Hello,

We make small components for other firms' toys. We have our own tool room and assembly line, and we now want a product of our own: a furry cat pet robot that sits in the palm. It is for children from three years, as a gift. We plan 50,000 a year. It has to sell at a low to middle price, so cost matters a great deal. Dedicated tools are fine at that volume. Electrical items should come from catalogues.

The cat should answer a stroke on its crown or back with a purr that the hand feels. It should answer a voice or a clap with a meow. In both cases it wags its tail through at least 45 degrees, from slowly up to 80 wags a minute. Afterwards the tail comes to rest beside the cheek. The child must also be able to pose the tail by hand, straight or curled to either side, and it should stay there.

Children will hold the tail while it moves, or push it aside with about 5 N. That must break nothing. The toy must meet EN 71-1, and the eyes and the tail must stand a pull of 90 N.

At rest, tail included, it must fit a carton of 170 x 125 x 110 mm (width, depth, height). It may weigh 160 g at most. We want two hours of play from a charge, through an ordinary USB-C plug that is out of sight in play.

It lives indoors, among loose fibres and dust. Our service desk must be able to take off the coat without cutting it and change the battery; a child must not.

Kind regards

---

## What the tail and the child ask for

The tail decides this design. It must be driven, posed, held, forced and pulled.

- **Wag.** The tail weighs about 12 g, centred some 65 mm from its pivot. At 1.6 wags a second it needs about 0.012 kg x 0.065² m² x 95 rad/s² = 5 mN m, plus drag from the fur. Posed straight ahead, its centre lies some 110 mm out, and it needs 0.012 x 0.11² x 95 = 14 mN m. The axis is vertical, so gravity adds nothing.
- **Forcing.** 5 N at 65 mm is 325 mN m, far above the wag.
- **Pull.** 90 N on an eye or on the tail's root.
- **Energy.** Two hours at 0.8 W on average is 1.6 Wh.

## A hard core inside a loose coat

Modules sewn into plush would be cheap, but a geared tail needs fixed centres and its root needs a firm seat. I take a two-part core, 76 x 66 x 66 mm without the lip at its joint, with foam and a sewn fur coat over it. The joint runs level through its middle. Speaker, microphone and their openings lie on that joint, so each shell has half of every opening and neither needs a slide in its mould.

## Turning a motor into a wag

| Choice | Taken | Rejected | Why it loses |
|---|---|---|---|
| Motion | crank in a slotted rocker | reversing motor | over three starts a second, each up to 4.2 V / 4 ohm = 1 A, against 0.21 A running |
| Reduction | three stages of 9 to 42 teeth | two stages | about 10:1 each needs 91 teeth, a 37 mm wheel; mine are 17.5 mm |
| Overload | detent clutch | teeth take it | see below |
| Pose | soft wire | moulded links | many more pieces, and the hold depends on friction that wears |
| Stroke sensing | copper foil | push switches | under 9 mm of foam and fur they need a press |

A 3 mm crank, 7 mm from the rocker's pivot, swings it asin(3/7) = 25.4° each way, 50.8° in all. The ratio is (42/9)³ = 102, so 10,000 rpm gives 98 wags a minute.

The motor's 0.35 mN m becomes 0.35 x 102 x 0.7 = 25 mN m at the crank. Where the peg is nearest the pivot, the rocker turns 3/4 as fast as the crank, and the tail gets 25 / 0.75 = 33 mN m. That is the least in the swing, against 14 needed for a straight tail, plus the drag.

A magnet in the crank gear passes a Hall switch once a turn. It parks the tail at the cheek and shows a stall. No encoder is needed.

## When the child holds on

Without a clutch, only the tail's wire limits the load, and it folds at 150 mN m (worked out below). That puts 150 x 0.75 / 8.4 = 13.4 N on one tooth of the crank gear, or 13.4 / (1.8 x 0.4 x 0.4) = 47 MPa in bending. Acetal doesn't stand that for long, and the wire can bend whenever a child holds the tail.

So a ring with three V teeth sits between rocker and tail. Its spring gives 11.4 N fitted and about 13.4 N when the ring has lifted 0.8 mm: on 30° flanks, with 6° for greased friction, 13.4 x 3.9 mm x tan 36° = 38 mN m. With friction at the dogs I expect 40 to 50 greased and 75 to 90 dry, still to be tested. The motor stalls at about 110 / 0.75 = 147 mN m at the tail, so even a dry clutch slips first. At 90 mN m the tooth sees 28 MPa.

Past the wag, a lug on the tail's socket meets the shell at 32°. Then the wire gives way.

## A tail that stays where it is put

The spine is 1.6 mm soft steel wire. At 220 MPa it starts to yield at π x 1.6³/32 x 220 = 88 N mm and folds at 1.6³/6 x 220 = 150 N mm. It carries the greased clutch's torque, yet a hand can set it. Both ends are closed into eyes. A TPE sheath keeps the ends in if the wire ever breaks inside it. The wire bends hardest in the cap's mouth, and a sheath that began outside the cap would leave a bare steel end there, in the fur that a child holds. So the sheath runs 1.9 mm into the cap, up to the spine's eye, and a 2.2 mm groove squeezes its wall on the wire from 0.4 to 0.3 mm. Spines bent until they break must still show that no end slips out or pierces that wall.

A pull on the root goes through a 15 mm flange into the shell's seat, not into the spring: 90 N / 84 mm² = 1.1 MPa. The flange, 1.8 mm thick, bends at about 6 x 90 N x 1.5 mm / (31 mm x 1.8² mm²) = 8 MPa, where PA6-GF30 stands some 100. A fur neck joins tail and coat and hides the joint. An 11 mm deep tuck gives it length to follow the swing. A pull on the tail's fur draws out the tuck, and the seams take it.

## Eyes that stay in

Each eye cup has a barbed stem through the fur, locked by a 17 mm washer inside. The stem's neck carries 90 N / 14 mm² = 6.4 MPa, where moist PA6 yields at about 40. The cup's rim is rolled hot over the dome's flange.

## Power, leads and sensing

A 3.7 V, 0.5 Ah pouch cell holds 1.85 Wh. USB-C socket and switch look down into a belly pocket under a fur flap.

The main board stands on the gear lid, so all plugs go in from above before the core is closed. The two motor sockets carry the cell's voltage. They are of a 1 mm series, all others of 1.25 mm, and no other lead's plug enters them. No wire crosses the tail's joint.

Two 24 x 15 mm foils lie on the core. Through 9 mm of padding a palm adds about 8.85 pF/m x 360 mm² / 9 mm = 0.35 pF, which is little.

## Materials and processes at 50,000 a year

| Pieces | Material | Process | What it asks |
|---|---|---|---|
| Shells, gear case, lid | ABS | injection moulding | straight pull, draft, screw bosses cored |
| Gears, crank, clutch ring | acetal | injection moulding | gates clear of running faces |
| Rocker, eye cup, lock washer | PA6 | injection moulding | slides only for the eye's barb |
| Tail socket, spine cap | PA6-GF30 | injection moulding | wire groove open downward |
| Eye dome | acrylic | injection moulding | a flat for the gate, hidden by the rim |
| Rocker pin | C10C | cold heading, nickel | collar upset on plain wire |
| Tail spine | C10C | wire bending, zinc | soft wire for tight eyes |
| Touch pads | copper foil | die cutting | a tab folded for solder |
| Padding | foam | moulding | sound openings |
| Coat | faux fur | shaped, sewn | 4 mm allowances turned in |

Motors, cell, speaker, microphone, switch, connectors, zip, gear pins and screws are catalogue items. The closed core, and the gear case inside it, keep fibres off the teeth. A felt cuff guards the tail's bearing.

## Building it and opening it again

1. Stack ring, spring and rocker on the tail socket and press in the pin. Drop this unit into the lower shell.
2. Add purr motor, port board, cell and the finished gearbox. A setting pin holds the crank so that its peg meets the slot.
3. Add board, speaker and microphone. Plug in all leads, close the core with four screws and clamp the spine under its cap.
4. Glue on the padding. Put the core into the sewn coat through a zip across the back, spine straight and first, and snap in the belly anchors.

For service the zip, whose slider has no puller, is opened with a pin, the belly anchors are pulled free and the core is drawn out. Square barbs would catch inside the closed core, out of reach, and tear before they let go, so the anchors' barbs slope at 45°. Each PP prong, 3 x 1 mm and 5 mm long, must bend 0.4 mm: 3 x 1300 MPa x 0.25 mm⁴ x 0.4 / 5³ = 3.1 N. At a friction of 0.3 the slope turns that into 3.1 x 1.3 / 0.7 = 5.8 N, and an anchor with two prongs lets go at about 12 N. The price is a looser hold on the belly. The padding covers the shell screws, so it must be peeled back and glued again.

## Check against the brief

| Target | Verdict |
|---|---|
| 170 x 125 x 110 mm | met: about 150 x 111 x 99 with tufts; the belly, 67 x 59 mm, sits in an adult's palm |
| 160 g | 120 to 140 g estimated; to be weighed |
| Wag 45°, 80 a minute | speed met by calculation: 98 at the motor's rated point; the coat's drag, and slow wags with the motor pulsed, are to be tested. Angle not shown: 50.8° less about 3° of play at slot and dogs is 47.8°, but pins and hub can take 2 x 0.25 mm / 6.3 mm = 4.5° more, so the crank's throw has to grow |
| Rest at the cheek | met, by the Hall switch; after a slip the next wag has to reseat the clutch, which is to be tested |
| Two hours | not shown: 1.85 / 0.8 = 2.3 h, but the average of 0.8 W is assumed; with everything running all the time, 0.5 Ah / 0.4 A = 1.25 h, a miss. The controller must limit the average to 0.25 A, or the cell must grow |
| Tail held or pushed with 5 N | the clutch slips, then the wire bends; slip torque to be tested |
| Pose stays | the wire holds: the tail's weight puts 0.12 N x 110 mm = 13 N mm on it, and it yields at 88; its bending life is to be tested. A tail posed straight or curled to the other side isn't shown: the fur is sewn to the curl, and its inner edge, some 75 mm, would have to stretch by half to cover about 115 mm of straight wire. Its panels must be recut |
| 90 N on eyes and tail | eye stem and tail socket hold by calculation; rolled rim, washer, seams and whole toy to be tested |
| EN 71-1 as a whole | to be tested, and with it the spine's cover at the tail's root |
| Fibres and dust | guarded by core, gear case and cuff; to be tested |
| Catalogue electrical items | met, except for the two circuit boards and the touch foils |
| Stroke sensed, purr felt through foam | to be tested |
| Voice and meow | to be tested in the coat |
| USB-C, out of sight | the 38 x 26.4 mm flap hides the 13 x 7 mm recess; the socket itself isn't in the model yet and must be added |
| Coat off, battery changed, but not by a child | met by calculation: the belly anchors let go at about 12 N each, which is to be tested. For the rest it takes a pin and a screwdriver, and the padding must be reglued |
| Low to middle price | not costed; pieces, sewing and tools must be priced before release |

The weak spots stay open. Soft wire tires if it is bent often; unless its broken ends prove to stay covered, it needs a thicker sheath. A clutch that loses its grease slips at nearly twice the torque and can leave a slight set in the wire; it needs a lasting grease or a softer spring. The touch signal is small; if strokes go unnoticed, the foils must grow.

Besides the changes named above, two tests hold up the release: the spines bent until they break, and the whole toy to EN 71-1, with the 90 N pulls on eyes and tail.

design.py (build123d, millimetres) builds the pieces and their assembly, and ends with product, the parts list, where each made piece names the folder of its shop programs. Its other words: bodies: what moves as one, the first standing still; joins: how the copies of a body hold; joints: a tree, each at 0 in the pose drawn; holds_by: the pair that keeps a setting, or hand, or load; lifted: off the floor for this move; stops: copies that meet at the end of a range; loops: pins that close a linkage; couples: gears, screws, belts and cables; followers: pushed along until they touch; springs: their two ends; cables: drawn only; order: each copy with the way it comes from, and how far; show: about six seconds of the product at work; along: threaded on before the wire is fixed; flexes: a piece that bends as the hinge; slings: cloth or cord fast to two bodies; yearly: how many are made in a year; spec: the ratings, loads, sizes and flows of such a product; drives: what moves each axis; tools: tool points with their payload. Part 1 of 3:

FILE: design.py
"""Palm-sized furry kitten robot: a fur coat over a two-part core, with a geared tail wag, a purr motor, touch pads and a voice."""

import functools
import math
import random

from build123d import *


# ---------------------------------------------------------------- coat
FUR = 0.8
SEAM, SEAM_T = 4, 0.4  # allowance, shorn of its pile and turned inward along each seam
LOCK_LENGTH, LOCK_WIDTH = 15, 3.2  # the loose pile is shaped as locks
LOCK_RIPPLE, LOCK_TUFT, TUFT_SHARE = 0.7, 1.8, 0.16  # height of the lying locks, of the standing tufts, and the tufts' share
BODY_Z = 43  # the body's centre, and the joint of the core
BODY_RADII = (42, 46, 51, 52.5, 50, 50, 50, 47.5, 45.5)  # front outline, at even angles from crown to belly
BODY_DEPTH, BODY_FULLNESS = 88, 2.3
HEM_Z = 6  # lower edge of face and rump
FILL_DEPTH = 1.5  # the fibre's depth under the fur's face
PADDING_SHARE, SOUND_HOLES = 0.92, {-1: 5, 1: 22}  # the foam's size against the body's, which leaves room for the allowances; its holes
ZIP_Z, ZIP_TAPE, ZIP_COIL, ZIP_SLIDER = 30, 0.6, 2.4, (5, 8, 4.4)  # across the back, from side seam to side seam: the core's way in
PADDING_Z = {-1: 28, 1: ZIP_Z + ZIP_COIL / 2 + 0.3}  # the foam ends over the tail's neck, and over the zip
LABEL_SIZE, LABEL_T, LABEL_DROOP = (14, 3), 0.3, 16  # the pale strip in the seam at the tail's narrow end
BELLY_SIZE, BELLY_CORNER = (67, 59), 28
EYE_X, EYE_Z, EYE_SEAT_Y = 19, 45, -40.2
EYE_D, EYE_RISE, PUPIL_D, PUPIL_OFFSET = 18, 5, 10.5, 1.8
PUPIL_TURN = 35  # the pupils look up and inward
LENS_D, DOME_FLANGE, GATE_FLAT = 17, 0.8, 8.7  # the bezel lies over the dome's flange, and hides the flat that takes the gate's scar
CUP_D, CUP_FLOOR, BEZEL_T, IRIS_T = 19.6, 1.2, 0.7, 1
CUP_RIM = CUP_FLOOR + IRIS_T + DOME_FLANGE
STEM_D, STEM_NECK, STEM_LENGTH = 6, 5, 6.3
WASHER_D, WASHER_RING, WASHER_T, WASHER_WEB, WASHER_H, FINGER_T = 17, 3.6, 2.8, 1.3, 4.2, 0.7  # its ring is thick enough not to fold in the toy test
WASHER_MOUTH, WASHER_GRIP = STEM_D + 0.4, STEM_NECK + 0.2
EAR_TILT, EAR_SEAT, EAR_SHIFT = 33, 43, 9  # lean outward; the ear's seat, from the body's centre and along the head
EAR_ROWS = [(-4, 19, 13, 8), (0, 20.5, 14, 9), (7.5, 18.5, 14, 9), (14.5, 15.5, 12.5, 8), (19.5, 11.5, 9, 6.5), (22.5, 6, 4.5, 4), (23.5, 1.5, 1.2, 1.2)]  # height, half width, front, back
EAR_HOLLOW_ROWS, EAR_HOLLOW_Y = [(-8, 11), (-3, 12), (2.5, 11), (8.5, 8.2), (13.5, 4.6), (17, 1)], -15  # height, radius
FOOT_X, FOOT_Y = 23, -11
FOOT_ROWS = [(10, 10, 10), (5.5, 11, 11), (2, 10.4, 10.4), (0.2, 8, 8), (0, 4.5, 4.5), (0, 1.5, 1.5)]  # height, half width, half length
FLAP_SIZE, FLAP_Y, FLAP_CORNER = (38, 26.4), 12.4, 8
TAIL_PLANE = -44  # the tail's seam, ahead of its axis
ARCH_D, ARCH_Z, NECK_D, NECK_Z = 44, -5.5, 9, 10  # the holes in the chin and in the tail that the tail's neck is sewn into
NECK_ROWS = [  # how far it has left the chin (0 to 1), y, x, half width, half height: a flange, and a funnel in which the spine swings
    (1, -8, 0, 34, 22), (0.3, -8, 0, 33, 21), (0, -8, 0, 28.5, 17), (0, -40, 0, 22, 11.5), (0.02, -40, 0.5, 17.5, 7.8), (0.12, -40, 1.5, 14.5, 5.4),
    (0.34, -40, 3.6, 11.5, 4.5), (0.65, -40, 7.4, 8.6, 4.5), (1, -42, 12, 5.8, 4.5), (1, -46, 14.5, 5, 4.5), (1, -50, 16.3, 5, 4.5), (1, -54, 18.2, 5, 4.5)]
NECK_W, NECK_Y, NECK_TOP = 44, (-51.5, -22), 22  # its edges, which lap under the face and the tail and over the belly
TUCK_Y, TUCK_BORE, TUCK_GAP = (-32, -21), 5.6, 0.2  # the neck's spare length, pushed into itself; it pulls out as the tail swings away from the cheek
TUCK_AT, TUCK_FLARE = (-0.7, 9.4), 40  # its middle lies beside the spine, clear of the chin; its mouth opens toward the tail
TAIL_ROWS = [  # along, height, half width, half thickness, direction of the section
    (-11.5, 9.3, 2.6, 2.6, -86), (-5.5, 9, 6.2, 6.2, -82), (2.5, 9.3, 9, 9, -75), (14.5, 12, 12.4, 11.5, -62), (30, 15.8, 18.2, 14.5, -52),
    (46.2, 21.3, 23, 17, -44), (58, 32, 23, 19.5, -19), (60.5, 45.5, 23.5, 21, 8), (54.5, 57, 22, 21, 37), (43.5, 62.5, 20, 18.5, 62),
    (33, 63.5, 16.5, 15, 80), (26, 63, 10.5, 9.5, 88), (23, 62.5, 2.5, 2.5, 90)]

# ---------------------------------------------------------------- core
CORE_W, CORE_D, CORE_H, CORE_CORNER = 76, 66, 66, 26
CROWN_R, FLOOR_R, WALL, RIB = 24.5, 16, 1.5, 1
DRAFT, RIB_DRAFT = 1, 0.6
LIP_H, LIP_T, LIP_PLAY = 1.4, 1.1, 0.1
FLOOR_Z = BODY_Z - CORE_H / 2
FLOOR_TOP = FLOOR_Z + WALL
CROWN_Z = BODY_Z + CORE_H / 2
NAPE = 34.6  # flat for the rear touch pad, from the core's centre at 45 degrees
PAD_SIZE, PAD_T = (24, 15), 0.1
TAB_SIZE, TAB_Y, TAB_BEND, TAB_HOLE, TAB_HOLE_Z = (4, 7), -4, 0.3, 1, -5  # each pad's solder tab goes in through a slot of the shell
CLEAT_X = 6  # the lead is glued between two pegs
SCREW_D, PILOT_D, CLEAR_D, BOSS_D, GRIP = 2, 1.6, 2.3, 4.8, 6  # thread-forming screws 2 x 6
SHELL_SCREWS = [(x, y) for x in (-19.5, 19.5) for y in (-24.5, 24.5)]
WELL_D, WELL_FLOOR = 4.6, 1.5
RIM_SIZE, RIM_Y, RIM_CORNER = (33, 20), 12.6, 5.5  # stands on the flap, round the belly pocket
PEG_D = 7  # a peg stands in each foot
TAPE_SIZE, TAPE_Y, TAPE_T = (18, 6), 7.3, 1  # hook-and-loop tape
ANCHOR_X, ANCHOR_Y, ANCHOR_W, ANCHOR_SPAN, ANCHOR_BARB = 13, -2, 3, 3.4, 0.45

# ---------------------------------------------------------------- tail drive
WAG_Y, WAG_POSE, STOP_ANGLE = -15, 25, 32  # axis; the tail lies at the cheek end of its swing
CRANK_THROW, CRANK_DISTANCE, CRANK_PEG = 3, 7, 2.4
WAG = math.degrees(math.asin(CRANK_THROW / CRANK_DISTANCE))
MODULE, PINION_TEETH, WHEEL_TEETH, SHIFT = 0.4, 9, 42, 0.4
BACKLASH, LONG_TIP, DEEP_ROOT = 0.04, 0.1, 0.04  # the wheels' teeth are longer and the pinions' gaps deeper, to stay in mesh over the play of their pins
STAGE = WHEEL_TEETH / PINION_TEETH  # three stages: 102 to 1
CENTRES = MODULE * (PINION_TEETH + WHEEL_TEETH) / 2
TRAIN_ANGLES = (0, 80, 165)  # from the crank gear to each next axis
WHEEL_T, PINION_T, GEAR_STEP = 1.8, 2.6, 2.35
GEAR_PIN_D, GEAR_PIN_L, ROCKER_PIN_D = 1.5, 12, 2.5
RUN, PLAY, LEAD_IN = 0.15, 0.25, 0.3  # play of steel in a moulding and of two mouldings; the holes' chamfer
PRESS, KNURL_BORE = 0.05, 0.99  # interference of a light press; a bore for a knurl, as a share of its shaft
CASE_AT, CASE_SIZE, CASE_WALL, SEAT_WALL = (6, -3), (34.4, 32.6), 1.5, 1.2
CASE_Z, LID_Z = 29.5, 39.2
CASE_FLOOR, LID_TOP = CASE_Z + CASE_WALL, LID_Z + CASE_WALL
CASE_SCREWS = [(CASE_AT[0] + x, CASE_AT[1] + y) for x in (-14.6, 14.6) for y in (-13.7, 13.7)]
CASE_MOUNTS = [(CASE_AT[0] + side * 20.6, CASE_AT[1] + row * 8) for side, row in ((-1, -1), (-1, 1), (1, 1))]
GEAR_Z, GEAR_PIN_Z = CASE_FLOOR + 0.4, CASE_Z - 0.2  # underside of the crank gear's wheel; each wheel before it lies a step higher
MOTOR_D, MOTOR_FLATS, MOTOR_L, MOTOR_SHAFT, MOTOR_TABS = 12, 10, 15, 1, 4.2  # N20 can
MOTOR_POCKET, MOTOR_SEAT = 6, 2.8
MOTOR_OUT, MOTOR_BOSS_D, MOTOR_BOSS_H = 9, 5, 1.2  # its shaft; the bearing boss on its end cap
END_FLOAT = 0.15  # of each gear, up and down
HUB_D, HUB_FLATS, HUB_SHIFT = 4.4, 3.5, -0.15  # the crank gear's shaft; unequal flats take the crank one way only
CRANK_Z, CRANK_T = 26.6, 2.75
MAGNET_D, MAGNET_H, MAGNET_R, HOME_ANGLE, SETTING_HOLE = 3, 1, 5.6, 270, 1.5  # under the home sensor when the tail lies at the cheek
ROCKER_Z, ROCKER_T, ROCKER_HUB, SLOT_PLAY, SLOT_LEAD = 23.9, 2.4, 5.4, 0.2, 0.4
JOURNAL_D, SEAT_Z, FLANGE_D, CLUTCH_Z, SPIGOT_TOP = 10, 14.5, 15, 16.4, 21.6  # the socket's flange lies over the shell's seat and takes a pull on the tail
FLANGE_Z, STOP_LUG = SEAT_Z + 0.1, 5
CLUTCH_D, CLUTCH_T, DETENT, DETENTS, DETENT_RAMP = 12, 1.8, 0.8, 3, 30
DOG_R, DOG_W, DOG_L, FORK_H = 8, 2.4, 2.2, 3  # two dogs of the rocker drive the clutch ring by its forks
SPRING_D, SPRING_WIRE, SPRING_COILS, SPRING_FREE = 7.6, 0.7, 3, 10.3  # 11.4 N: the clutch slips at 40 to 50 mN m greased, 75 to 90 dry; the motor stalls at 147
SPRING_Z = CLUTCH_Z + CLUTCH_T
SPRING_FITTED = ROCKER_Z - SPRING_Z
PIN_SEAT_Z, PIN_COLLAR_D, PIN_COLLAR_H, PIN_TOP = 16, 4.4, 0.8, 30.6
PIN_COLLAR_Z = ROCKER_Z + ROCKER_T
GUARD_D, GUARD_BORE, GUARD_FRONT = 22, 19, -3  # keeps the belly off the tail's root
CUFF_Z, CUFF_T, CUFF_SQUEEZE = 11, 1, 0.05
CAP_Z, CAP_D, CAP_T, CAP_RIM, HEAD_RECESS = 6.3, 13, 2.5, 1.5, (4.2, 1.5)
SPINE_D, SHEATH_BORE, SHEATH_D, SPINE_EYE, SPINE_ELBOW = 1.6, 1.8, 2.6, 2.6, 5  # soft wire: it carries the wag up to 90 mN m, and a hand sets it at 150
SPINE_Z = CAP_Z + CAP_T + SPINE_D / 2
EYE_NECK = 2 * SPINE_EYE * math.sin(math.radians(60))  # from the eye's centre to the straight
SHEATH_FROM, SHEATH_GRIP = EYE_NECK + 0.1, SHEATH_D - 0.4  # it begins at the eye, squeezed by cap and socket, and covers the wire where it bends hardest
SPINE_BENDS = [  # straight before the bend, turn about the wire, angle, radius
    (0, 0, 135, SPINE_EYE), (0, 0, 135, SPINE_EYE), (0, 180, 60, SPINE_EYE), (-TAIL_PLANE - SPINE_ELBOW - EYE_NECK, 0, 90, SPINE_ELBOW),
    (5, 90, 16, 20), (27.5, 0, 164, 23), (2, 0, 125, 3), (0, 0, 125, 3)]
SHEATHED = slice(3, -2)  # the straights and arcs between the eyes

# ---------------------------------------------------------------- electrics
CELL_T, CELL_W, CELL_L, CELL_BOARD = 6, 25, 37, 4  # pouch cell 602535
BAY_X, CELL_Z, CELL_TAPE_T = -20, 16.5, 1
SPEAKER_D = 28  # outside diameter
SPEAKER_H = 5  # depth over all
SPEAKER_RIM = 2  # width of the gasket on the rim
SPEAKER_RIM_H = 0.6  # gasket thickness
SPEAKER_TRAY = 2.6  # basket depth, rim to floor
SPEAKER_FLOOR = 22  # diameter of the basket's floor
SPEAKER_CUP = 13.5  # magnet cup diameter
SPEAKER_VENT = 2.2  # vents in the floor
SPEAKER_TAGS = (SPEAKER_FLOOR + SPEAKER_CUP) / 4
BAFFLE_Y = SHELL_SCREWS[-1][1]
SPEAKER_Y, SPEAKER_RESTS = BAFFLE_Y - RIB / 2 - 0.15, 9
GRILLE_SLOTS, GRILLE_PITCH, GRILLE_SLOT = 5, 4.4, (2, 16)
MIC_D = 6  # diameter of the can
MIC_H = 2.7  # height of the can, without terminals and cloth (0.2)
MIC_FELT = 4.4  # diameter of the dust cloth
MIC_PORT = 0.8  # sound hole under the cloth
MIC_PITCH = 2.2  # between the terminals
MIC_PAD = 1.3  # solder pad
MIC_PAD_T = 0.2  # how far the solder stands out behind
MIC_PIN_D = 0.4  # pin diameter (a capsule without pins: within the solder)
MIC_PIN_L = 0.2  # how far the pins stand out behind (without pins: the solder's height)
SOUND_PORT, BOOT_D, BOOT_L, BOOT_FLOOR = 1.5, 8.4, 4.2, 0.8
BOOT_BORE, BOOT_SQUEEZE = 5.5, 0.2  # stretched 9 % on the capsule, and squeezed on each face by its seat
BOOT_Y = -CORE_D / 2 + WALL - BOOT_SQUEEZE
PURR_AT, PURR_D, PURR_H, PURR_Z = (15.5, -11.5), 10, 3, FLOOR_TOP + 0.4
PURR_TAB = (3.2, 2, 0.8)  # carries both leads, at the can's base
SENSOR_SIZE, SENSOR_Z, SENSOR_REACH, SENSOR_PITCH, SENSOR_LEAD, SENSOR_HOLE = (3, 4, 1.5), 35.9, 3.2, 1.27, 0.4, 0.75  # SIP-3, its leads bent up to the main board
BOARD_SIZE, BOARD_AT, BOARD_Z, BOARD_T = (45, 35), (6, -1), 47, 1.2
BOARD_HOLES = [(-12.5, -2), (12.5, -2)]
PORT_SIZE, PORT_Y = (30, 17.7), 11.8  # stands on the floor; the gear case's edge takes the push of a plug
USB_X, USB_OPENING, USB_RECESS = 6, (9.6, 3.9), (13, 7)  # USB Type-C receptacle, 8.94 x 3.26, and its plug's body, 12.35 x 6.5
USB_Y = PORT_Y + BOARD_T + 1.65
SWITCH_X = -7.5
SWITCH_L = 8.6  # body length along the travel
SWITCH_W = 4.4  # body width
SWITCH_H = 4.5  # body height, along the lever
SWITCH_TURN = 90  # 0: lever up from the board, 90: lever level with the board
SWITCH_MID = 2.2  # height of the body's middle above the board
SWITCH_LEVER = 7  # how far the lever stands out
SWITCH_LEVER_X = 2  # lever size along the travel
SWITCH_LEVER_Y = 1.5  # lever size across
SWITCH_TRAVEL = 2  # travel from one position to the next
SWITCH_WAYS = 2  # positions
SWITCH_PINS = [[-2, 0], [0, 0], [2, 0]]  # pins' places on the board, x and y
SWITCH_PEGS = [-4.1, 4.1]  # x of the frame's solder legs, if it has them
SWITCH_PIN = 0.6  # pin width
PITCH, SOCKET_DEPTH, SOCKET_H, PLUG_TOP = 1.25, 3.7, 4.7, 5.7  # 1.25 mm wire-to-board plugs
SOCKETS = {"cell": (-16, 13, 3), "speaker": (-5.5, 13, 2), "touch": (4.5, 13, 2), "port": (15.5, 13, 3),
           "microphone": (-15, -13, 2), "purr": (5, -13, 2), "motor": (16, -13, 3)}  # place on the main board, poles
SH_LEADS = ("purr", "motor")  # their sockets carry the cell's voltage, and are of a smaller series that no other lead's plug enters
SH_PITCH, SH_DEPTH, SH_H, SH_TOP = 1, 2.9, 4.25, 6.3  # JST SH: the socket, and the mated height
SH_LENGTH, SH_NOSE, SH_HEAD = 5, 1.9, 2.8  # its plug's length and two thicknesses
PORT_WIRES = [(10, 15), (10, 12.8), (10, 10.6)]  # solder holes on the port board: x, height
WIRE_D, WIRE_BEND, PORT_WIRE_HOLE = 0.8, 2.6, 0.7


def polar(radius, angle):
    return Vector(radius * math.cos(math.radians(angle)), radius * math.sin(math.radians(angle)))


WAG_AT = Vector(0, WAG_Y)
CRANK_AT = WAG_AT + Vector(0, CRANK_DISTANCE)
GEAR_2_AT = CRANK_AT + polar(CENTRES, TRAIN_ANGLES[0])
GEAR_1_AT = GEAR_2_AT + polar(CENTRES, TRAIN_ANGLES[1])
MOTOR_AT = GEAR_1_AT + polar(CENTRES, TRAIN_ANGLES[2])
HOME_AT = CRANK_AT + polar(MAGNET_R, HOME_ANGLE)
MAGNET_AT = polar(MAGNET_R, HOME_ANGLE - 180 - WAG)  # in the crank gear
SENSOR_PINS = [(HOME_AT.X + SENSOR_REACH - BOARD_AT[0], HOME_AT.Y + k * SENSOR_PITCH - BOARD_AT[1]) for k in (-1, 0, 1)]  # on the main board
TAIL_PLACE = Pos(WAG_AT) * Rot(0, 0, WAG_POSE)
CRANK_POSE = 90 + WAG_POSE + math.degrees(math.asin(CRANK_DISTANCE / CRANK_THROW * math.sin(math.radians(WAG_POSE))))
SIDES, ALL = (-1, 1), (-99, 99)
ON_FLOOR = (Align.CENTER, Align.CENTER, Align.MIN)
HANGING = (Align.CENTER, Align.CENTER, Align.MAX)


# ================================================================ shapes that many pieces share
def block(x, y, z):
    """A box between two values on each axis."""
    (x0, x1), (y0, y1), (z0, z1) = sorted(x), sorted(y), sorted(z)
    return Solid.make_box(x1 - x0, y1 - y0, z1 - z0, Plane((x0, y0, z0)))


def post(at, d, tip, root, draft=DRAFT):
    """A round boss or core pin along z, d across at its tip and drafted toward its root."""
    x, y = tuple(at)[:2]
    plane, height = Plane((x, y, tip), z_dir=(0, 0, root - tip)), abs(root - tip)
    if not draft:
        return Solid.make_cylinder(d / 2, height, plane)
    return Solid.make_cone(d / 2, d / 2 + height * math.tan(math.radians(draft)), height, plane)


def rib(x, y, tip, root, corner=0, draft=RIB_DRAFT):
    """A wall or pad along z between two values of x and y at its tip, drafted toward its root."""
    grow = abs(root - tip) * math.tan(math.radians(draft))
    with BuildSketch(Plane((sum(x) / 2, sum(y) / 2, root))) as foot:
        size = abs(x[1] - x[0]) + 2 * grow, abs(y[1] - y[0]) + 2 * grow
        RectangleRounded(*size, corner + grow) if corner else Rectangle(*size)
    face = foot.sketch.face()
    return Solid.extrude_taper(face if tip > root else -face, (0, 0, tip - root), draft)


def lead_in(at, d, mouth, way):
    """The chamfer at the mouth of a hole that runs up (1) or down (-1) from there."""
    return post(at, d, mouth + way * LEAD_IN, mouth, 45)


def span(middle, size):
    return middle - size / 2, middle + size / 2


def double_flat(d, flats, shift=0):
    """A round with two flats that face along x."""
    with BuildSketch() as section:
        Circle(d / 2)
        with Locations((shift, 0)):
            Rectangle(flats, d + 1, mode=Mode.INTERSECT)
    return section.sketch


# ================================================================ coat
def through(rows, s):
    """The row at s (0 to 1) on a smooth curve through the rows."""
    k = min(int(s * (len(rows) - 1)), len(rows) - 2)
    t, (b, c) = s * (len(rows) - 1) - k, rows[k:k + 2]
    a = rows[k - 1] if k else [2 * p - q for p, q in zip(b, c)]
    d = rows[k + 2] if k + 2 < len(rows) else [2 * q - p for p, q in zip(b, c)]
    return [q + t / 2 * (r - p + t * (2 * p - 5 * q + 4 * r - u + t * (3 * (q - r) + u - p))) for p, q, r, u in zip(a, b, c, d)]


def ear_seat(side):
    return Pos(0, 0, BODY_Z) * Rot(0, side * EAR_TILT, 0) * Pos(side * EAR_SHIFT, 0, EAR_SEAT)


def body_radius(from_crown):
    return through([(r,) for r in BODY_RADII], abs(from_crown) / 180)[0]


# Each form gives the point at s along the lie of the pile (0 to 1) and at an angle round it.
def body_form(s, angle, seat=EAR_SEAT):
    """From between the eyes to the rump, flattened under each ear."""
    sine, cosine = math.sin(math.pi * (0.015 + 0.97 * s)), math.cos(math.pi * (0.015 + 0.97 * s))
    full = (sine ** BODY_FULLNESS + abs(cosine) ** BODY_FULLNESS) ** (-1 / BODY_FULLNESS)
    from_crown = (angle + 180) % 360 - 180
    radius = min(body_radius(from_crown) * full * sine, seat / max(math.cos(math.radians(abs(from_crown) - EAR_TILT)), 0.1))
    way = polar(radius, from_crown)
    return Vector(way.Y, -BODY_DEPTH / 2 * full * cosine, BODY_Z + way.X)


def ear_form(s, angle):
    z, width, front, back = through(EAR_ROWS, s)
    way = polar(1, angle)
    return Vector(width * way.X, (back if way.Y > 0 else front) * way.Y, z)


def hollow_form(s, angle):
    z, radius = through(EAR_HOLLOW_ROWS, s)
    return polar(radius, angle) + Vector(0, EAR_HOLLOW_Y, z)


def neck_form(s, angle):
    free, y, x, width, height = through(NECK_ROWS, s)
    way = polar(1, angle)
    x, z = x + width * way.X, NECK_Z + height * way.Y
    across = min(math.hypot(x, z - BODY_Z) / body_radius(math.degrees(math.atan2(x, z - BODY_Z))), 0.93)
    chin = FUR - BODY_DEPTH / 2 * (1 - across ** BODY_FULLNESS) ** (1 / BODY_FULLNESS)
    return Vector(x, chin + free * (y - chin), z)


def foot_form(s, angle):
    z, width, length = through(FOOT_ROWS, s)
    way = polar(1, angle)
    return Vector(width * way.X, -length * way.Y, max(z, 0))


def tail_form(s, angle):
    along, z, width, thick, direction = through(TAIL_ROWS, s)
    way = polar(1, angle + 160)
    across = polar(width * way.X, direction)
    return Vector(along + across.X, TAIL_PLANE + thick * way.Y, max(z + across.Y, 0.6))


def body_pile(p):
    """How high the pile stands (0 to 1): it lies flat under the ears, along the hem and along the zip."""
    local = Vector(abs(p.X), p.Y, p.Z - BODY_Z).rotate(Axis.Y, -EAR_TILT)
    under_ear = local.Z > EAR_SEAT - 3 and math.hypot((local.X - EAR_SHIFT) / (EAR_ROWS[1][1] + 2.5), p.Y / (EAR_ROWS[1][2] + 1)) < 1
    return 0 if under_ear else min(max((p.Z - HEM_Z + 1) / 6, 0), 0.3 + abs(p.Z - ZIP_Z) / 8 if p.Y > -SEAM else 1, 1)


def neck_pile(p):
    """It stands between the chin and the tail, and lies flat under their edges."""
    return 0.9 * (p.Y > NECK_Y[0] + SEAM and p.Z > HEM_Z + 1 and math.hypot(p.X, p.Z - ARCH_Z) < ARCH_D / 2 + 0.5)


def clear_of_table(p):
    return min(max((p.Z - 1) / 4, 0), 1)


def pelt(form, depths, pile=None, lock=(LOCK_LENGTH, LOCK_WIDTH), pattern=1):
    """One closed solid for each depth under a form. With pile, its surface is a pattern of locks that lie along the form."""
    chance = random.Random(pattern)
    ways = range(0, 360, 15)
    steps = [max((form(k / 60, a) - form((k + 1) / 60, a)).length for a in ways[::3]) for k in range(60)]
    count = max(round(2 * sum(steps) / lock[0]), 5)

    def station(share):
        rest = share * sum(steps)
        for k, step in enumerate(steps):
            if rest <= step:
                return (k + rest / step) / 60
            rest -= step
        return 1

    def root(s, angle):
        along = form(min(s + 0.01, 1), angle) - form(max(s - 0.01, 0), angle)
        return form(s, angle), (form(s, angle + 2) - form(s, angle - 2)).cross(along).normalized(), angle

    # rings of roots, each staggered against the last
    rings = []
    for i in range(count + 1):
        n = max(round(sum((form(station(i / count), a) - form(station(i / count), a + 15)).length for a in ways) / lock[1]), 5)
        stray = 0.2 * bool(pile) * (0 < i < count)
        rings.append([root(station((i + chance.uniform(-stray, stray)) / count), 360 * (k + i % 2 / 2 + chance.uniform(-stray, stray)) / n) for k in range(n)])
    # a lock spans two neighbours of one ring, from a root of the ring before to a root of the ring after
    ends = [[[None, None] for _ in ring] for ring in rings]
    middle = lambda ring, k: ring[k][2] + (ring[(k + 1) % len(ring)][2] - ring[k][2]) % 360 / 2 if k < len(ring) else math.inf
    for i, (near, far) in enumerate(zip(rings, rings[1:])):
        j = k = 0
        while j < len(near) or k < len(far):
            if middle(near, j) < middle(far, k):
                ends[i][j][1], j = far[k % len(far)], j + 1
            else:
                ends[i + 1][k][0], k = near[j % len(near)], k + 1
    poles = [(sum((r[0] for r in ring), Vector()) / len(ring), sum((r[1] for r in ring), Vector()).normalized()) for ring in (rings[0], rings[-1])]
    facets = []
    for ring, spans in zip(rings, ends):
        for left, right, (start, end) in zip(ring, ring[1:] + ring[:1], spans):
            corners = [start or poles[0], right, end or poles[1], left]
            standing = chance.random() < TUFT_SHARE
            height = LOCK_TUFT * chance.uniform(0.7, 1) if standing else LOCK_RIPPLE * chance.uniform(-1, 1)
            lean = chance.uniform(0.55, 0.8) if standing else chance.uniform(0.1, 0.4)
            base = [(left[n] + right[n]) / 2 * (1 - lean) + corners[2][n] * lean for n in (0, 1)]
            height *= pile(base[0]) * min((corners[2][0] - corners[0][0]).length / lock[0] * 1.3, 1) if pile and start and end else 0
            height = min(height, 0.5 * (left[0] - right[0]).length, 0.5 * (corners[2][0] - base[0]).length)
            if height:
                tip = (base[0] + base[1] * height, base[1].normalized())
                facets += [(a, b, tip) for a, b in zip(corners, corners[1:] + corners[:1])]
            else:
                facets += [(corners[0], right, left), (right, corners[2], left)]
    return [Solid(Shell([Face(Wire.make_polygon([c[0] - c[1] * depth for c in facet])) for facet in facets])) for depth in depths]


@functools.cache
def filling(form, depth):
    return pelt(form, [depth], lock=(10, 6))[0]


def eye_place(side):
    return Pos(side * EYE_X, EYE_SEAT_Y, EYE_Z) * Rot(90, 0, 0) * Rot(0, 0, 90 + side * PUPIL_TURN)


@functools.cache
def body_pelts():
    """The body over and under its fur."""
    return pelt(body_form, (0, FUR), body_pile)


@functools.cache
def face_pelts():
    """The face over and under its fur, with a flat seat in a funnel for each eye."""
    solids = []
    for solid, depth in zip(body_pelts(), (0, FUR)):
        seat = Pos(0, 0, -depth) * Rot(180, 0, 0) * Solid.make_cone(WASHER_D / 2 + 1.1 - depth, WASHER_D / 2 + 3.6 - depth, 5)
        funnel = Pos(0, 0, -depth) * Solid.make_cone(CUP_D / 2 + 0.1 + depth / 2, CUP_D / 2 + 5 + depth / 2, 9)
        solid = (solid & block(ALL, (-99, 1), ALL)).fuse(*(eye_place(side) * seat for side in SIDES))
        solids.append(solid.cut(*(eye_place(side) * funnel for side in SIDES)))
    return solids


@functools.cache
def ear_hollows():
    return pelt(hollow_form, (0, -FUR), lambda p: -0.35, (9, 2.6), pattern=3)


@functools.cache
def ear_pelts():
    """An ear over and under its fur, scooped out in front."""
    return [solid.cut(hollow) for solid, hollow in zip(pelt(ear_form, (0, FUR), clear_of_table, (11, 3)), ear_hollows())]


@functools.cache
def tail_pelts():
    return pelt(tail_form, (0, FUR), clear_of_table, pattern=6)


@functools.cache
def foot_pelts():
    return pelt(foot_form, (0, FUR), lambda p: 0.6 * (p.Z > 2), (8, 3))


@functools.cache
def neck_pelts():
    return pelt(neck_form, (0, FUR), neck_pile, (7.5, 2.6), pattern=4)


# A seam's allowance is turned in, and leaves an opening in the seam's plane; through it each pad stands on its base.
def opening(corners, way):
    return Solid.extrude(Face(Wire.make_polygon([p - Vector(way) * 3 for p in corners])), Vector(way) * 6)


def girth(z, inset):
    """Points round the body at that height, so far under its fur's face."""
    rim = (filling(body_form, 0) & block(ALL, ALL, (z, 99))).faces().sort_by(Axis.Z)[0].outer_wire()
    points = [rim @ (k / 48) for k in range(48)]
    return [p - Vector(p.X, p.Y).normalized() * inset for p in points]


def level_opening(z, inset=SEAM):
    return opening(girth(z, inset), (0, 0, 1))


def side_opening():
    points = [body_form(0.5, angle) for angle in range(0, 360, 10)]
    return opening([p - (p - Vector(0, 0, BODY_Z)).normalized() * SEAM for p in points], (0, 1, 0))


def long_opening(form, angle, start, end):
    """Between the two seams that run along an ear or the tail."""
    edges = [[form(start + (end - start) * k / 24, angle + turn) for k in range(25)] for turn in (0, 180)]
    inner = [[p + (q - p).normalized() * min(SEAM, 0.4 * (q - p).length) for p, q in zip(*pair)] for pair in (edges, edges[::-1])]
    return opening(inner[0] + inner[1][::-1], (0, 1, 0))


def ear_opening():
    return long_opening(ear_form, 0, 0, 0.66)


def tail_opening():
    return long_opening(tail_form, 20, 0.06, 0.89)


def face_pad():
    """Under the chin the face has no allowance of its own: it laps over the tail's neck."""
    room = block(ALL, (-99, -SEAM_T), (HEM_Z + SEAM_T, 99)) + block(span(0, NECK_W + 2), (-99, -SEAM), ALL)
    return (face_pelts()[1] & room).fuse(side_opening(), level_opening(HEM_Z))


def back_pad():
    return (body_pelts()[1] & block(ALL, (SEAM_T, 99), (ZIP_Z + ZIP_TAPE / 2 + SEAM_T, 99))).fuse(side_opening(), level_opening(ZIP_Z))


def rump_pad():
    return (body_pelts()[1] & block(ALL, (SEAM_T, 99), (HEM_Z + SEAM_T, ZIP_Z - ZIP_TAPE / 2 - SEAM_T))).fuse(side_opening(), level_opening(ZIP_Z), level_opening(HEM_Z))


def ear_pad(side):
    room = block(ALL, (side * SEAM_T, side * 99), (-4, 99))
    return (ear_pelts()[1] & room).fuse(ear_opening() & block(ALL, (side * 2 * FUR, -side * 99), ALL))


def tail_pad(side):
    return (tail_pelts()[1] & block(ALL, (TAIL_PLANE + side * SEAM_T, side * 99), ALL)).fuse(tail_opening())


def tucked_neck(solid, depth):
    """The neck so far under its fur's face: flat at the hem, and three layers thick along its tuck."""
    (mouth, root), inner = TUCK_Y, TUCK_BORE / 2 + FUR
    outer = inner + 2 * (TUCK_GAP + FUR)
    with BuildPart() as sleeve:
        with BuildSketch():
            Polygon((0, mouth), (outer - depth, mouth), (outer - depth, root + 1), (inner - depth, root + 5), (0, root + 5), align=None)
        revolve(axis=Axis.Y)
    with BuildPart() as crease:
        with BuildSketch():
            rim = (outer + FUR, mouth - (outer + FUR - inner) / math.tan(math.radians(TUCK_FLARE)))
            Polygon((inner, root), (inner, mouth), rim, (rim[0], mouth), (inner + TUCK_GAP, mouth), (inner + TUCK_GAP, root), align=None)
            if depth:
                offset(amount=depth)
        revolve(axis=Axis.Y)
    place, under_hem = TAIL_PLACE * Pos(TUCK_AT[0], 0, TUCK_AT[1]), TAIL_PLACE * block(ALL, (mouth + 2, 99), (-99, HEM_Z + depth))
    return solid.cut(under_hem).fuse(place * sleeve.part).cut(place * crease.part)


def neck_pad():
    return tucked_neck(neck_pelts()[1], FUR)


def panel(outside, pad, x=ALL, y=ALL, z=ALL, holes=()):
    """The fur that lies on a pad between its seams."""
    with BuildPart() as fur:
        add(outside & block(x, y, z))
        add(pad, mode=Mode.SUBTRACT)
        for at, d, depth in holes:
            add(Solid.make_cylinder(d / 2, abs(depth), Plane(at, z_dir=(0, depth, 0))), mode=Mode.SUBTRACT)
    return fur.part


# punched along y: where the punch starts, its diameter and its stroke
FACE_HOLES = [((side * EYE_X, EYE_SEAT_Y, EYE_Z), STEM_D, 4 * FUR) for side in SIDES] + [((0, EYE_SEAT_Y, ARCH_Z), ARCH_D, 20)]
TAIL_HOLES = [((0, TAIL_PLANE + 12, NECK_Z), NECK_D, -9)]


def make_face_fur():
    return panel(face_pelts()[0], face_pad(), y=(-99, 0), z=(HEM_Z, 99), holes=FACE_HOLES)


def make_back_fur():
    return panel(body_pelts()[0], back_pad(), y=(0, 99), z=(ZIP_Z + ZIP_TAPE / 2, 99))


def make_rump_fur():
    return panel(body_pelts()[0], rump_pad(), y=(0, 99), z=(HEM_Z, ZIP_Z - ZIP_TAPE / 2))


def make_ear_front():
    return panel(ear_pelts()[0], ear_pad(-1), y=(-99, 0), z=(0, 99))


def make_ear_back():
    return panel(ear_pelts()[0], ear_pad(1), y=(0, 99), z=(0, 99))


def make_tail_front():
    return panel(tail_pelts()[0], tail_pad(-1), y=(-99, TAIL_PLANE))


def make_tail_back():
    return panel(tail_pelts()[0], tail_pad(1), y=(TAIL_PLANE, 99), holes=TAIL_HOLES)


def make_tail_neck():
    return panel(tucked_neck(neck_pelts()[0], 0), neck_pad(), span(0, NECK_W), NECK_Y, (0, NECK_TOP))


def make_foot():
    return panel(*foot_pelts(), z=(-1, HEM_Z - FUR))


def make_eye_dome():
    rise = EYE_RISE - DOME_FLANGE
    with BuildPart() as dome:
        with BuildSketch(Plane.XZ):
            with BuildLine():
                Polyline((0, EYE_RISE), (0, 0), (EYE_D / 2, 0), (EYE_D / 2, DOME_FLANGE), (LENS_D / 2, DOME_FLANGE))
                RadiusArc((LENS_D / 2, DOME_FLANGE), (0, EYE_RISE), -((LENS_D / 2) ** 2 + rise ** 2) / (2 * rise))
            make_face()
        revolve(axis=Axis.Z)
        split(bisect_by=Plane.YZ.offset(GATE_FLAT), keep=Keep.BOTTOM)
    return dome.part


def make_iris():
    with BuildPart() as iris:
        Cylinder(EYE_D / 2, IRIS_T, align=ON_FLOOR)
        with Locations((PUPIL_OFFSET, 0)):
            Hole((PUPIL_D + RUN) / 2)
    return iris.part


def make_eye_cup(rolled=True):
    """The rim is moulded straight, and rolled hot over the dome's flange."""
    barb, bore = -FUR - WASHER_H - 0.05, EYE_D + 0.2
    mouth = LENS_D if rolled else bore
    with BuildPart() as cup:
        Cylinder(CUP_D / 2, CUP_RIM + BEZEL_T * (CUP_D ** 2 - LENS_D ** 2) / (CUP_D ** 2 - mouth ** 2), align=ON_FLOOR)
        with Locations((0, 0, CUP_FLOOR)):
            Cylinder(bore / 2, CUP_RIM - CUP_FLOOR, align=ON_FLOOR, mode=Mode.SUBTRACT)
            Cylinder(mouth / 2, 2 * CUP_RIM, align=ON_FLOOR, mode=Mode.SUBTRACT)
        chamfer(cup.edges().group_by(Axis.Z)[-1].sort_by(SortBy.RADIUS)[-1], LEAD_IN)
        with Locations((PUPIL_OFFSET, 0, CUP_FLOOR)):  # locates the iris
            Cylinder(PUPIL_D / 2, IRIS_T, align=ON_FLOOR)
        with BuildSketch(Plane.XZ):  # cored stem, barbed for the lock washer
            Polygon((1.2, 0), (1.35, -STEM_LENGTH), (STEM_NECK / 2 - 0.25, -STEM_LENGTH), (STEM_D / 2, barb - 0.3), (STEM_D / 2, barb),
                    (STEM_NECK / 2, barb), (STEM_NECK / 2, -FUR), (STEM_D / 2, -FUR), (STEM_D / 2, 0), align=None)
        revolve(axis=Axis.Z)
    return cup.part


def make_lock_washer():
    mouth, grip, ring = WASHER_MOUTH / 2, WASHER_GRIP / 2, WASHER_D / 2 - WASHER_RING
    with BuildPart() as washer:
        with BuildSketch(Plane.XZ):
            Polygon((mouth, 0), (WASHER_D / 2, 0), (WASHER_D / 2, -WASHER_T), (ring + 0.2, -WASHER_T), (ring, -WASHER_WEB),
                    (mouth + FINGER_T, -WASHER_WEB), (grip + FINGER_T, -WASHER_H), (grip, -WASHER_H), align=None)
        revolve(axis=Axis.Z)
        with BuildSketch():  # six fingers spring over the barb
            with PolarLocations(0, 3, angular_range=180):
                SlotOverall(2 * ring - 0.4, 0.9)
        extrude(amount=-WASHER_H, taper=-DRAFT, mode=Mode.SUBTRACT)
    return washer.part


def belly_outline():
    with BuildSketch() as outline:
        RectangleRounded(*BELLY_SIZE, BELLY_CORNER)
        with Locations((-FOOT_X, FOOT_Y), (FOOT_X, FOOT_Y)):
            Circle(FOOT_ROWS[1][1])
        with Locations((0, RIM_Y)):
            RectangleRounded(RIM_SIZE[0] + 0.6, RIM_SIZE[1] + 0.6, RIM_CORNER + 0.3, mode=Mode.SUBTRACT)
        with Locations((-FOOT_X, FOOT_Y), (FOOT_X, FOOT_Y)):
            Circle(PEG_D / 2 + 0.3, mode=Mode.SUBTRACT)
    return outline.sketch


def make_belly_fur():
    with BuildPart() as belly:
        extrude(belly_outline(), FUR)
    return belly.part


def flap_pad(depth, top=HEM_Z - FUR):
    with BuildPart() as pad:
        with BuildSketch(Plane.XY.offset(depth)):
            RectangleRounded(FLAP_SIZE[0] - 2 * depth, FLAP_SIZE[1] - 2 * depth, FLAP_CORNER - depth)
        extrude(amount=top - depth)
        fillet(pad.faces().sort_by(Axis.Z)[0].edges(), 2.5 - depth)
    return pad.part


def make_belly_flap():  # covers the port and the switch
    return panel(flap_pad(0), flap_pad(FUR))


def make_sheet(size, thickness, corner=0):
    with BuildPart() as sheet:
        with BuildSketch():
            RectangleRounded(*size, corner) if corner else Rectangle(*size)
        extrude(amount=thickness)
    return sheet.part


def make_care_label():
    return make_sheet(LABEL_SIZE, LABEL_T, 1)


def make_touch_pad():  # the lead is soldered in the tab's hole, on the bare side of the foil
    edge = PAD_SIZE[0] / 2
    with BuildPart() as pad:
        add(make_sheet(PAD_SIZE, PAD_T, 1))
        with BuildSketch(Plane.XZ.offset(-TAB_Y)):
            with Locations((edge, -TAB_BEND)):
                Circle(TAB_BEND + PAD_T)
                Circle(TAB_BEND, mode=Mode.SUBTRACT)
                Rectangle(1, 1, align=Align.MIN, mode=Mode.INTERSECT)
            with Locations((edge + TAB_BEND, -TAB_BEND)):
                Rectangle(PAD_T, TAB_SIZE[1] - TAB_BEND, align=(Align.MIN, Align.MAX))
        extrude(amount=TAB_SIZE[0] / 2, both=True)
        with Locations(Pos(edge, TAB_Y, TAB_HOLE_Z) * Rot(0, 90, 0)):
            Cylinder(TAB_HOLE / 2, 2, mode=Mode.SUBTRACT)
    return pad.part


def make_cell_tape():
    return make_sheet((CELL_L - CELL_BOARD - 3, CELL_W - 9), CELL_TAPE_T, 1)


def make_tail_cuff():  # only touches the journal, and keeps fibres out of the tail's bearing
    with BuildPart() as cuff:
        Cylinder(GUARD_BORE / 2 - 0.2, CUFF_T, align=ON_FLOOR)
        Hole(JOURNAL_D / 2 - CUFF_SQUEEZE)
    return cuff.part


def make_skin_anchor():  # sewn to the belly, snaps into the core's floor; its barbs slope at 45 degrees, and let go at a firm pull
    catch, prong = FLOOR_TOP - HEM_Z, ANCHOR_SPAN / 2
    with BuildPart() as anchor:
        with BuildSketch(Plane.XZ):
            Polygon((0, 0), (5, 0), (5, 1), (prong, 1), (prong, catch), (prong + ANCHOR_BARB, catch + ANCHOR_BARB),
                    (prong - 0.3, catch + 1.8), (prong - 1, catch + 1.8), (prong - 1, 1), (0, 1), align=None)
            mirror(about=Plane.YZ)
        extrude(amount=ANCHOR_W / 2, both=True)
    return anchor.part

def zip_band(outer, inner, thickness):
    """Round the back at the zip's height, between two depths under the fur's face."""
    band = level_opening(ZIP_Z, outer) - level_opening(ZIP_Z, inner)
    return band & block(ALL, (SEAM_T, 99), span(ZIP_Z, thickness))


def make_zip():  # drawn shut; its tapes lie between the two allowances, and only a pin moves its slider
    end = min((p for p in girth(ZIP_Z, SEAM + ZIP_SLIDER[0] / 2 + 0.4) if p.X > 0), key=lambda p: abs(p.Y - ZIP_SLIDER[1]))
    with BuildPart() as fastener:
        add(zip_band(1, SEAM + 1, ZIP_TAPE))
        add(zip_band(SEAM + 0.3, SEAM + 0.3 + ZIP_COIL, ZIP_COIL))
        with Locations(Pos(end) * Rot(0, 0, math.degrees(math.atan2(end.Y, end.X)))):
            Box(*ZIP_SLIDER)
    return fastener.part


def padding(side):
    """Between core and fur, in front (-1) or behind (1)."""
    centre = Vector(0, 0, BODY_Z)
    with BuildPart() as foam:
        rings = [[centre + (body_form(0.5 + side * s, angle, math.inf) - centre) * PADDING_SHARE for angle in range(0, 360, 15)] for s in (-0.1, 0, 0.1, 0.2, 0.3, 0.38, 0.45)]
        add(Solid.make_loft([Wire([Edge.make_spline(ring, periodic=True)]) for ring in rings]))
        split(bisect_by=Plane((0, side * SEAM_T, 0), z_dir=(0, side, 0)))
        split(bisect_by=Plane(Pos(0, 0, PADDING_Z[side]) * Rot(side * DRAFT, 0, 0)))
        for ear in SIDES:
            split(bisect_by=Plane(ear_seat(ear) * Pos(0, 0, -FUR) * Rot(-side, 0, 0)), keep=Keep.BOTTOM)
        add([core_form(half, -PRESS) for half in SIDES], mode=Mode.SUBTRACT)
        with BuildSketch(Plane((0, side * (CORE_D / 2 - 3), BODY_Z), x_dir=(0, 0, -1), z_dir=(0, side, 0))):  # lets the sound through
            Circle(SOUND_HOLES[side] / 2)
            if side > 0:
                Rectangle(SOUND_HOLES[side], SOUND_HOLES[side], align=(Align.MIN, Align.CENTER))
        extrude(amount=15, taper=-DRAFT, mode=Mode.SUBTRACT)
        if side < 0:
            with Locations(*[eye_place(eye) * Pos(0, 0, -FUR - WASHER_T) for eye in SIDES]):
                Cone(CUP_D / 2 + 1, CUP_D / 2 + 2, 15, align=ON_FLOOR, mode=Mode.SUBTRACT)
                Cone(STEM_D / 2 + 0.6, STEM_D / 2 + 1.2, 10, align=HANGING, mode=Mode.SUBTRACT)
    return foam.part


def make_front_padding():
    return padding(-1)


def make_rear_padding():
    return padding(1)


def make_ear_filling():
    with BuildPart() as fibre:
        add(filling(ear_form, FILL_DEPTH) & block(ALL, ALL, (0, 99)))
        add([ear_hollows()[1], block(ALL, span(0, 2 * SEAM_T), ALL) - ear_opening()], mode=Mode.SUBTRACT)
    return fibre.part


def make_foot_filling():
    with BuildPart() as fibre:
        with Locations((0, 0, FUR)):
            Cylinder(FOOT_ROWS[2][1] - FUR, HEM_Z - 2 * FUR, align=ON_FLOOR)
        chamfer(fibre.edges().group_by(Axis.Z)[0], 2.2)
        Hole(PEG_D / 2 + 0.3)
    return fibre.part


def make_tail_filling():
    with BuildPart() as fibre:
        add(filling(tail_form, FILL_DEPTH) & block((SPINE_ELBOW + 1, 99), ALL, (0, 99)))
        add(block(ALL, span(TAIL_PLANE, 2 * SEAM_T), ALL) - tail_opening(), mode=Mode.SUBTRACT)
        add(wire(spine_path()[SHEATHED.start + 2:], SHEATH_D), mode=Mode.SUBTRACT)
    return fibre.part


# ================================================================ core
def nape_place(inset=0):
    return Pos(0, 0, BODY_Z) * Rot(-45, 0, 0) * Pos(0, 0, NAPE - inset)


@functools.cache
def core_form(half, inset=0):
    """The upper (1) or lower (-1) half of the core, solid, so far under its outside."""
    with BuildPart() as form:
        with BuildSketch(Plane((0, 0, BODY_Z), x_dir=(1, 0, 0), z_dir=(0, 0, half))):
            RectangleRounded(CORE_W - 2 * inset, CORE_D - 2 * inset, CORE_CORNER - inset)
        extrude(amount=CORE_H / 2 - inset, taper=DRAFT)
        fillet(form.faces().sort_by(Axis((0, 0, 0), (0, 0, half)))[-1].edges(), (CROWN_R if half > 0 else FLOOR_R) - inset)
        if half > 0:
            split(bisect_by=Plane(nape_place(inset)), keep=Keep.BOTTOM)
    return form.part


def rim_slab(inset, height):
    """The core's outline at its joint, so far inside it, up or down from there."""
    with BuildPart() as slab:
        with BuildSketch(Plane.XY.offset(BODY_Z)):
            RectangleRounded(CORE_W - 2 * inset, CORE_D - 2 * inset, CORE_CORNER - inset)
        extrude(amount=height)
    return slab.part


def sound_slots(half):
    """The speaker's grille and the microphone's port: notches in the rim of each shell."""
    width, height = GRILLE_SLOT
    tip, root = BODY_Z + half * height / 2, BODY_Z - half * 2
    slots = [rib(span((k - GRILLE_SLOTS // 2) * GRILLE_PITCH, width), span(CORE_D / 2 - 1, 5), tip, root) for k in range(GRILLE_SLOTS)]
    return slots + [rib(span(0, SOUND_PORT), (-CORE_D / 2 - LIP_T - 0.2, -CORE_D / 2 + WALL + 0.2), BODY_Z + half * SOUND_PORT / 2, root)]


def sound_seats(half):
    """Baffle, channels and rests that hold the speaker and the microphone's boot between the shells."""
    root = BODY_Z + half * CORE_H / 2
    baffle = rib((SHELL_SCREWS[0][0], SHELL_SCREWS[-1][0]), span(BAFFLE_Y, RIB), BODY_Z, root)
    seats = [baffle - Solid.make_cylinder(SPEAKER_D / 2 - SPEAKER_RIM, 4, Plane((0, BAFFLE_Y - 2, BODY_Z), z_dir=(0, 1, 0)))]
    boot, boot_back = BOOT_D / 2 - BOOT_SQUEEZE, BOOT_Y + BOOT_L - BOOT_SQUEEZE
    for side in (-1, 1):
        for radius, front in ((SPEAKER_D / 2 + 0.15, BAFFLE_Y), (SPEAKER_D / 2 - 1.5, SPEAKER_Y - 1.6)):  # a rest, then a step behind the rim
            top = BODY_Z + half * math.sqrt(radius ** 2 - (SPEAKER_RESTS - RIB / 2) ** 2)
            seats.append(rib(span(side * SPEAKER_RESTS, RIB), (front, SPEAKER_Y - 2.8), top, root))
        seats.append(rib((side * boot, side * (boot + RIB)), (-CORE_D / 2, boot_back + RIB), BODY_Z, root))
        seats.append(rib((side * (boot - 1), side * (boot + RIB)), (boot_back, boot_back + RIB), BODY_Z, root))
    seats.append(rib(span(0, RIB), (-CORE_D / 2, BOOT_Y + BOOT_L - 1), BODY_Z + half * boot, root))
    return seats


def pad_places():
    return [Pos(0, 0, CROWN_Z), nape_place()]


def on_tab(place, depth, x=PAD_SIZE[0] / 2 + TAB_BEND):
    return (place * Pos(x, TAB_Y, depth)).position


def upper_shell_cores():
    """Cored from outside: the screw wells, and the slots for the touch pads' tabs."""
    wells = [post(at, WELL_D, BODY_Z + WELL_FLOOR, CROWN_Z) for at in SHELL_SCREWS] + [post(at, CLEAR_D, BODY_Z, BODY_Z + WELL_FLOOR, 0) for at in SHELL_SCREWS]
    mouths = [on_tab(place, -WALL / 2) for place in pad_places()]
    return wells + [rib(span(at.X, 1.2), span(at.Y, TAB_SIZE[0] + 1), at.Z - 4, CROWN_Z + 1) for at in mouths]


def make_upper_shell():
    with BuildPart() as shell:
        add(core_form(1))
        add([rim_slab(-LIP_T, LIP_H), rim_slab(-LIP_T, -LIP_H)])  # the lip goes over the lower shell
        add([core_form(1, WALL), rim_slab(-LIP_PLAY, -LIP_H)], mode=Mode.SUBTRACT)
        for feature in sound_seats(1) + [post(at, WELL_D + 2 * RIB, BODY_Z, CROWN_Z) for at in SHELL_SCREWS]:
            add(feature & core_form(1, WALL / 2))
        add(sound_slots(1) + upper_shell_cores(), mode=Mode.SUBTRACT)
        for place in pad_places():
            cleat = on_tab(place, TAB_HOLE_Z, CLEAT_X)
            for y in span(cleat.Y, 3):
                add(post((cleat.X, y), 1.8, cleat.Z - 1.5, CROWN_Z) & core_form(1, WALL / 2))
    return shell.part


def lower_shell_posts():
    return [(at, BODY_Z) for at in SHELL_SCREWS] + [(at, CASE_Z) for at in CASE_MOUNTS]


def lower_shell_cores():
    """Cored from outside: the screw posts up to their pilot holes, the tail's bearing, and the recess for its cuff."""
    tail = [post(WAG_AT, JOURNAL_D + PLAY, SEAT_Z - LEAD_IN, FLOOR_Z, 0), post(WAG_AT, GUARD_BORE, CUFF_Z + CUFF_T, 0)]
    return [post(at, 2.4, top - GRIP, 0) for at, top in lower_shell_posts()] + tail


def tape_recess():
    """The inside of the pad that carries the hook tape."""
    return rib(span(0, TAPE_SIZE[0] - 2), span(TAPE_Y, TAPE_SIZE[1] - 2), FUR + 2 * TAPE_T + RIB, FLOOR_TOP + 1, 0.8)


def make_lower_shell():
    cell_x = BAY_X - CELL_TAPE_T - CELL_T
    inside = sound_seats(-1) + [post(at, BOSS_D, top, FLOOR_Z) for at, top in lower_shell_posts()]
    inside.append(post(WAG_AT, GUARD_D, CLUTCH_Z - 0.2, FLOOR_Z))  # the tail's bearing
    inside.append(post(PURR_AT, PURR_D + 2.6, PURR_Z + 2, FLOOR_Z))  # the purr motor's cradle
    inside.append(rib((BAY_X + 0.15, BAY_X + 0.15 + RIB), (-BAFFLE_Y, BAFFLE_Y), CELL_Z + CELL_W - 5, FLOOR_Z))  # the cell's bay, from post to post
    inside += [rib((BAY_X + 0.6, x), span(y, 2.4), CASE_Z - 2, FLOOR_Z) for x, y in CASE_MOUNTS if x < 0]
    for side in (-1, 1):
        inside.append(rib((cell_x, BAY_X + 1), span(side * (CELL_L / 2 + 1.2), RIB), CELL_Z + 9, FLOOR_Z))
        inside.append(rib((cell_x - 3, BAY_X + 1), span(side * 8, RIB), CELL_Z - 0.5, FLOOR_Z))
        edge = side * (PORT_SIZE[0] / 2 + 0.3)  # channels for the port board
        inside.append(rib((edge, edge + side * RIB), span(PORT_Y + BOARD_T / 2, BOARD_T + 2 * RIB + 0.4), FLOOR_TOP + 10, FLOOR_Z))
        for y in span(PORT_Y + BOARD_T / 2, BOARD_T + RIB + 0.4):
            inside.append(rib((edge - side * 1.5, edge + side * RIB), span(y, RIB), FLOOR_TOP + 10, FLOOR_Z))
    guard = post(WAG_AT, GUARD_D, HEM_Z, FLOOR_Z + 2) & rib(ALL, (WAG_Y + GUARD_FRONT, 0), HEM_Z, FLOOR_Z + 2)
    with BuildPart() as seat:  # for the socket's flange; the ends of the gap in its wall are the tail's stops
        add(post(WAG_AT, GUARD_BORE, SEAT_Z, CLUTCH_Z))
        with BuildSketch(Plane.XY.offset(SEAT_Z)):
            with Locations(WAG_AT):
                for turn in (-STOP_ANGLE, -STOP_ANGLE / 3, STOP_ANGLE / 3, STOP_ANGLE):
                    Rectangle(STOP_LUG, GUARD_D / 2 + 0.5, rotation=turn, align=(Align.CENTER, Align.MIN))
        extrude(amount=CLUTCH_Z - SEAT_Z)
        add(lead_in(WAG_AT, JOURNAL_D + PLAY, SEAT_Z, -1))
    with BuildPart() as rest:  # keeps the motor in its pocket: it bears on the can's rim, clear of the rear bearing
        add(rib(span(MOTOR_AT.X, RIB), span(MOTOR_AT.Y, MOTOR_FLATS), CASE_Z - MOTOR_L - 0.2, FLOOR_TOP - 0.5))
        add(rib(span(MOTOR_AT.X, RIB), span(TAPE_Y, TAPE_SIZE[1] - 1), FLOOR_TOP + 0.5, FUR + 2 * TAPE_T + 0.5))
        add(post(MOTOR_AT, MOTOR_BOSS_D + 1, CASE_Z - MOTOR_L - MOTOR_BOSS_H - 0.6, CASE_Z), mode=Mode.SUBTRACT)
    with BuildPart() as rim:
        add(rib(span(0, RIM_SIZE[0]), span(RIM_Y, RIM_SIZE[1]), FUR, FLOOR_Z + 3, RIM_CORNER))
        add(rib(span(0, RIM_SIZE[0] - 3), span(RIM_Y, RIM_SIZE[1] - 3), FLOOR_Z + 3, FUR, RIM_CORNER - 1.5), mode=Mode.SUBTRACT)
        add(rib(span(0, TAPE_SIZE[0] + 0.6), span(TAPE_Y - 0.3, TAPE_SIZE[1] + 1), FUR + 2 * TAPE_T, FLOOR_Z + 1, 1))
    pegs = [post((side * FOOT_X, FOOT_Y), PEG_D, FUR, FLOOR_Z + 3) - post((side * FOOT_X, FOOT_Y), PEG_D - 2 * WALL, FLOOR_Z, 0) for side in (-1, 1)]
    with BuildPart() as shell:
        add(core_form(-1))
        add([guard, rim.part, *pegs])
        add(core_form(-1, WALL), mode=Mode.SUBTRACT)
        add(tape_recess(), mode=Mode.SUBTRACT)
        for feature in inside:
            add(feature & core_form(-1, WALL / 2))
        add(rest.part)
        add(seat.part, mode=Mode.SUBTRACT)
        add(sound_slots(-1) + lower_shell_cores(), mode=Mode.SUBTRACT)
        add([post(at, PILOT_D, top, top - GRIP, 0) for at, top in lower_shell_posts()], mode=Mode.SUBTRACT)
        add([lead_in(at, PILOT_D, top, -1) for at, top in lower_shell_posts()], mode=Mode.SUBTRACT)
        add([post(PURR_AT, PURR_D + 0.2, PURR_Z, PURR_Z + 3, 0), lead_in(PURR_AT, PURR_D + 0.2, PURR_Z + 2, -1)], mode=Mode.SUBTRACT)
        add(rib(span(PURR_AT[0], PURR_TAB[0] + 0.6), (PURR_AT[1], PURR_AT[1] - PURR_D / 2 - PURR_TAB[1] - 0.3), PURR_Z, PURR_Z + 3), mode=Mode.SUBTRACT)  # for the purr motor's tab
        with BuildSketch(Plane.XY.offset(FLOOR_Z - 0.5)):
            with Locations((USB_X, USB_Y)):
                RectangleRounded(*USB_OPENING, 1.5)
            with Locations((SWITCH_X, PORT_Y + BOARD_T + SWITCH_W / 2)):
                RectangleRounded(6, 3, 0.5)
            with Locations((-ANCHOR_X, ANCHOR_Y), (ANCHOR_X, ANCHOR_Y)):
                Rectangle(ANCHOR_SPAN + 0.1, ANCHOR_W + 0.2)
        extrude(amount=WALL + 0.6, mode=Mode.SUBTRACT)
        add(rib(span(USB_X, USB_RECESS[0]), span(USB_Y, USB_RECESS[1]), FLOOR_Z + 0.5, FLOOR_Z - 0.5, 2), mode=Mode.SUBTRACT)
    return shell.part


# ================================================================ tail drive
def teeth(count, shift, thinner=0, longer=0, deeper=0):
    """An involute spur gear of 20 degrees, with a tooth on +x."""
    pitch, pressure = MODULE * count / 2, math.radians(20)
    base, tip, root = pitch * math.cos(pressure), pitch + MODULE * (1 + shift) + longer, pitch - MODULE * (1.25 - shift) - deeper
    involute = lambda a: math.tan(a) - a
    thick = MODULE * (math.pi / 2 + 2 * shift * math.tan(pressure)) - thinner
    half = lambda r: math.degrees(thick / (2 * pitch) + involute(pressure) - involute(math.acos(min(base / r, 1))))
    start = max(base, root)
    with BuildSketch() as gear:
        with BuildLine():
            for k in range(count):
                at = 360 * k / count
                for side in (-1, 1):
                    ThreePointArc(*(polar(r, at + side * half(r)) for r in (start, (start + tip) / 2, tip)))
                    if root < start:
                        Line(polar(root, at + side * half(start)), polar(start, at + side * half(start)))
                Line(polar(tip, at - half(tip)), polar(tip, at + half(tip)))
                Line(polar(root, at + half(start)), polar(root, at + 360 / count - half(start)))
        make_face()
    return gear.sketch


def meshing(wheel_turn, toward_pinion):
    """How far a pinion is turned when its teeth stand in the gaps of its wheel."""
    return toward_pinion + 180 - (wheel_turn - toward_pinion - 180 / WHEEL_TEETH) * STAGE
